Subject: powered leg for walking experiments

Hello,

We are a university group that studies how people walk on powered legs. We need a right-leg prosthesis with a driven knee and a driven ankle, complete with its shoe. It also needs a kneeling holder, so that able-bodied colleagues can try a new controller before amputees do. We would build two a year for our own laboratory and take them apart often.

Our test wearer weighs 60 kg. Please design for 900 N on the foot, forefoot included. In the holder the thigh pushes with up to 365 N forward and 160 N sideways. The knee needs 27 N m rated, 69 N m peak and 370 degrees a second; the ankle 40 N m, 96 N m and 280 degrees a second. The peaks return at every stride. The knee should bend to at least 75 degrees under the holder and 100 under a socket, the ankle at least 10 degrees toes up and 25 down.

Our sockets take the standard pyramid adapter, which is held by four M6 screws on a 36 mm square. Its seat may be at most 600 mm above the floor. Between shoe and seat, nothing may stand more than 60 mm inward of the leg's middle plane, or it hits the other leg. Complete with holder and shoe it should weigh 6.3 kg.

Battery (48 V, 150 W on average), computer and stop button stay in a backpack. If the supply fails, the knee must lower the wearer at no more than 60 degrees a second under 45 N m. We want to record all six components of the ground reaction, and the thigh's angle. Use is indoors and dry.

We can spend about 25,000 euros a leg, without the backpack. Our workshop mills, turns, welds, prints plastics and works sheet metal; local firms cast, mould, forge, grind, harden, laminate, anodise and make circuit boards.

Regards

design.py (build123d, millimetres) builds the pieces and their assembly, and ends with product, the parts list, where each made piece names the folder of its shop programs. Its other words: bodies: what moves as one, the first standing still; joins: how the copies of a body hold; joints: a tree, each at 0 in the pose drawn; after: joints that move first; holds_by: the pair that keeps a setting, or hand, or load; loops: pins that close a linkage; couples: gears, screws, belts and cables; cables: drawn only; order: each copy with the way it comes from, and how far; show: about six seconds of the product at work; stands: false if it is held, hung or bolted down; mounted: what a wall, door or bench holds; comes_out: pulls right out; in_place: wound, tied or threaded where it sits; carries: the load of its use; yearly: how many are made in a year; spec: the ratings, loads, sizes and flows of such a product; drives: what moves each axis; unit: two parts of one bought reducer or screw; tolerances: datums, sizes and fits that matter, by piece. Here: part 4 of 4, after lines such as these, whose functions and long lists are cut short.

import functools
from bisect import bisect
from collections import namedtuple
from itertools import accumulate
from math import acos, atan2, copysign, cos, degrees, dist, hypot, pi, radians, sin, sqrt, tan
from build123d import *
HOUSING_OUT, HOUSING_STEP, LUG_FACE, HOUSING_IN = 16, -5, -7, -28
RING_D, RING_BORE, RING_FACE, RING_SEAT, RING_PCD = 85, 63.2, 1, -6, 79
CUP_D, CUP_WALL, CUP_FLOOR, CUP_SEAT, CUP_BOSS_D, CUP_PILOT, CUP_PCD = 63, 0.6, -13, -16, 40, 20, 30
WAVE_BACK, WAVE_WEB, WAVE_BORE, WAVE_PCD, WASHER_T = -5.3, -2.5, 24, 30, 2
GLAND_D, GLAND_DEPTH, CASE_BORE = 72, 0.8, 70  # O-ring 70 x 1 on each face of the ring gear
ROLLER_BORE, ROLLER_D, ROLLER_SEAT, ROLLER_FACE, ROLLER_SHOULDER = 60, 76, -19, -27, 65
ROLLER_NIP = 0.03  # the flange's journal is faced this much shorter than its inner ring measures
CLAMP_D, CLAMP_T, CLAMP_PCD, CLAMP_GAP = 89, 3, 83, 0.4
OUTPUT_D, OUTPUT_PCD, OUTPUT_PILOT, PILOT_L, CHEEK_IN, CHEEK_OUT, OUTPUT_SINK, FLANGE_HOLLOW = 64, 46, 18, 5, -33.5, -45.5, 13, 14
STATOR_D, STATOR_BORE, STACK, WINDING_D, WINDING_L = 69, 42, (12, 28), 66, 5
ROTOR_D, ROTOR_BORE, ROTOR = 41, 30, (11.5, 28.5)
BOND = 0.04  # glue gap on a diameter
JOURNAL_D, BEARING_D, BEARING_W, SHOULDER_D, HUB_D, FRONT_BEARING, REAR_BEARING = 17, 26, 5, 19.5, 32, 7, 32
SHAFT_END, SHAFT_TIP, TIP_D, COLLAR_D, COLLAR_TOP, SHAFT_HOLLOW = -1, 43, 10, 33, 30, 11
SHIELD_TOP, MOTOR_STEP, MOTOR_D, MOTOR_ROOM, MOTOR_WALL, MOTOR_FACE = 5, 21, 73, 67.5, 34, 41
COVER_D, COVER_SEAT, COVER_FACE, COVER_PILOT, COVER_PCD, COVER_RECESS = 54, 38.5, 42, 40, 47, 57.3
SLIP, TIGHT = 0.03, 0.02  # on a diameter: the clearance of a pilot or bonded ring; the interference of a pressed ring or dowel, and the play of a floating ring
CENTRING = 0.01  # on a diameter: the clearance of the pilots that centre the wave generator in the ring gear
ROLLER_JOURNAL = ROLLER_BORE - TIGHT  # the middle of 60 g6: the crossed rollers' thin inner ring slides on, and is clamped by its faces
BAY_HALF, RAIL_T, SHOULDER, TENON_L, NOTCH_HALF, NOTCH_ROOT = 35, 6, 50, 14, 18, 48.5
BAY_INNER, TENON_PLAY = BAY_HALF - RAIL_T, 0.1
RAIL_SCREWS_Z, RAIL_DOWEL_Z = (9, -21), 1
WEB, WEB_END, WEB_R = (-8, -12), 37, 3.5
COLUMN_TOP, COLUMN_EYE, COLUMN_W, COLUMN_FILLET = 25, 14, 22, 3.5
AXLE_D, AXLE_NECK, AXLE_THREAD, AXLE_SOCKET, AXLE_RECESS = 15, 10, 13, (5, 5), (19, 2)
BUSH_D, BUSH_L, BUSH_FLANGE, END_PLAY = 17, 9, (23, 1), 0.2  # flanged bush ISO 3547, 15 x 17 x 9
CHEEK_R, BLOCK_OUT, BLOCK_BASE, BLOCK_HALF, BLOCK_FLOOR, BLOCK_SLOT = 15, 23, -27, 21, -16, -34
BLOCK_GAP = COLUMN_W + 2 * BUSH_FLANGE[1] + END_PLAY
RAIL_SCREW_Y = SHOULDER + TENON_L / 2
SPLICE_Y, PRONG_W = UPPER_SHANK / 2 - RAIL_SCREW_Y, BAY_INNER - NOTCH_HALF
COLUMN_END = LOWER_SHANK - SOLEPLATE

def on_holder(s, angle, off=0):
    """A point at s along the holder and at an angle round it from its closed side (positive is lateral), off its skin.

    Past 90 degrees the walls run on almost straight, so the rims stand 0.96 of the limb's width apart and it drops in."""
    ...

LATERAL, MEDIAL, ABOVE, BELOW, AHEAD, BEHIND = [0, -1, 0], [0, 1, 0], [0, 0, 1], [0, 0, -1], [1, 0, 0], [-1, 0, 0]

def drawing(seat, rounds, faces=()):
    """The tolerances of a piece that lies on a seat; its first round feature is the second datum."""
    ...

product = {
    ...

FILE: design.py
    # Round features: diameter, station, band and position; plane faces: a point and how closely they are placed
    "tolerances": {
        **{name: drawing((RING_PCD / 2, 0, RING_SEAT), [(RING_D, SHIELD_TOP, "H6"), (ROLLER_D, ROLLER_SEAT - 4, "H7", 0.02)],
                         [((ROLLER_D / 2 - 1.5, 0, ROLLER_SEAT), 0.05), ((0, way * (NOTCH_ROOT - 2), HOUSING_IN), 0.05), *[((i * (BAY_INNER - TENON_PLAY / 2), way * RAIL_SCREW_Y, -5), 0.015) for i in (1, -1)]])
           for name, way in (("Knee housing", -1), ("Ankle housing", 1))},
        "Bay frame": drawing((0, 0, WEB[0]), [], [((i * BAY_INNER, SPLICE_Y - 5, RAIL_SCREWS_Z[0]), 0.015) for i in (1, -1)]),
        "Bearing shield": drawing((RING_PCD / 2, 0, RING_FACE), [(RING_D - CENTRING, SHIELD_TOP - 2, [-0.012, 0.01]), (BEARING_D + TIGHT, FRONT_BEARING + 2, "JS6", 0.025)]),
        "Motor housing": drawing((RING_PCD / 2, 0, SHIELD_TOP), [(RING_D - CENTRING, STACK[0], [-0.012, 0.01]), (STATOR_D, STACK[0] + 4, "H7", 0.03), (COVER_PILOT, MOTOR_WALL + 2, "H6", 0.02)]),
        "Motor cover": drawing((COVER_PCD / 2, 0, COVER_SEAT), [(COVER_PILOT - CENTRING, MOTOR_WALL + 2, "js6"), (BEARING_D + TIGHT, REAR_BEARING + 2, "JS6", 0.02)]),
        "Rotor shaft": drawing((JOURNAL_D / 2 - 1, 0, SHAFT_END), [(JOURNAL_D + TIGHT / 2, FRONT_BEARING + 2, "h5"), (JOURNAL_D + TIGHT / 2, REAR_BEARING + 2, "h5", 0.01), (ROTOR_BORE - BOND, STACK[0] + 4, "h9", 0.05)]),
        "Wave generator hub": drawing((WAVE_PCD / 2, 0, WAVE_WEB), [(WAVE_BORE - CENTRING, WAVE_WEB + 1.5, "js6"), (JOURNAL_D + TIGHT / 2 + CENTRING, SHAFT_END + 1, "JS6", 0.02)]),
        "Output flange": drawing((ROLLER_BORE / 2 - 2, 0, ROLLER_FACE), [(ROLLER_JOURNAL, ROLLER_SEAT - 4, "js6"), (CUP_PILOT - SLIP, CUP_SEAT + 1, "js7", 0.02), (OUTPUT_PILOT - SLIP, ROLLER_FACE - 2, "js7", 0.03)],
                                 [((ROLLER_BORE / 2 + 1, 0, ROLLER_SEAT - ROLLER_NIP), 0.02)]),
        "Clamp ring": drawing((CASE_BORE / 2 + 1.5, 0, ROLLER_FACE), [(ROLLER_D - 0.1, ROLLER_FACE - 0.8, "h8")], [((CLAMP_D / 2 - 5.5, 0, HOUSING_IN - CLAMP_GAP), 0.05)]),
        **{name: drawing((OUTPUT_D / 2 - 2, 0, ROLLER_FACE), [(OUTPUT_PILOT, ROLLER_FACE - 3, "H7")]) for name in ("Knee bracket", "Crank")},
        "Lower shank": drawing((0, COLUMN_END, 0), [(BUSH_D, 0, "H7")], [((0, BUSH_D / 2 + 2, i * COLUMN_W / 2), 0.03) for i in (1, -1)]),
        "Ankle block": drawing((0, BLOCK_BASE, 0), [(AXLE_D, BLOCK_OUT - 6, "H7"), (AXLE_NECK, 6 - BLOCK_OUT, "H7", 0.02)], [((0, -AXLE_D / 2 - 3, i * BLOCK_GAP / 2), 0.03) for i in (1, -1)]),
        "Ankle pin": drawing((AXLE_NECK / 2 + 1, 0, -BLOCK_GAP / 2), [(AXLE_D - SLIP, 0, "js6"), (AXLE_NECK - SLIP, 6 - BLOCK_OUT, "js7", 0.02)]),
        "together": [[name, "Bay frame"] for name in ("Knee housing", "Ankle housing")]},
    "stands": False,
    "mounted": ["Holder-1"],  # strapped to the wearer's thigh and calf
    "spec": {"grams": 6300, "volts": 48, "watts": 150, "loads": [{"joint": "knee", "newton_metres": 69}, {"joint": "ankle", "newton_metres": 96},
                                                                 # The thigh in the holder: the knee's 69 N m on its front, and 31 N m of balance on its side
                                                                 {"on": "Holder-1", "newtons": 365, "way": AHEAD, "at": list(on_holder(0.02, 0))},
                                                                 {"on": "Holder-1", "newtons": 160, "way": LATERAL, "at": list(on_holder(0.02, 90))}]},
}
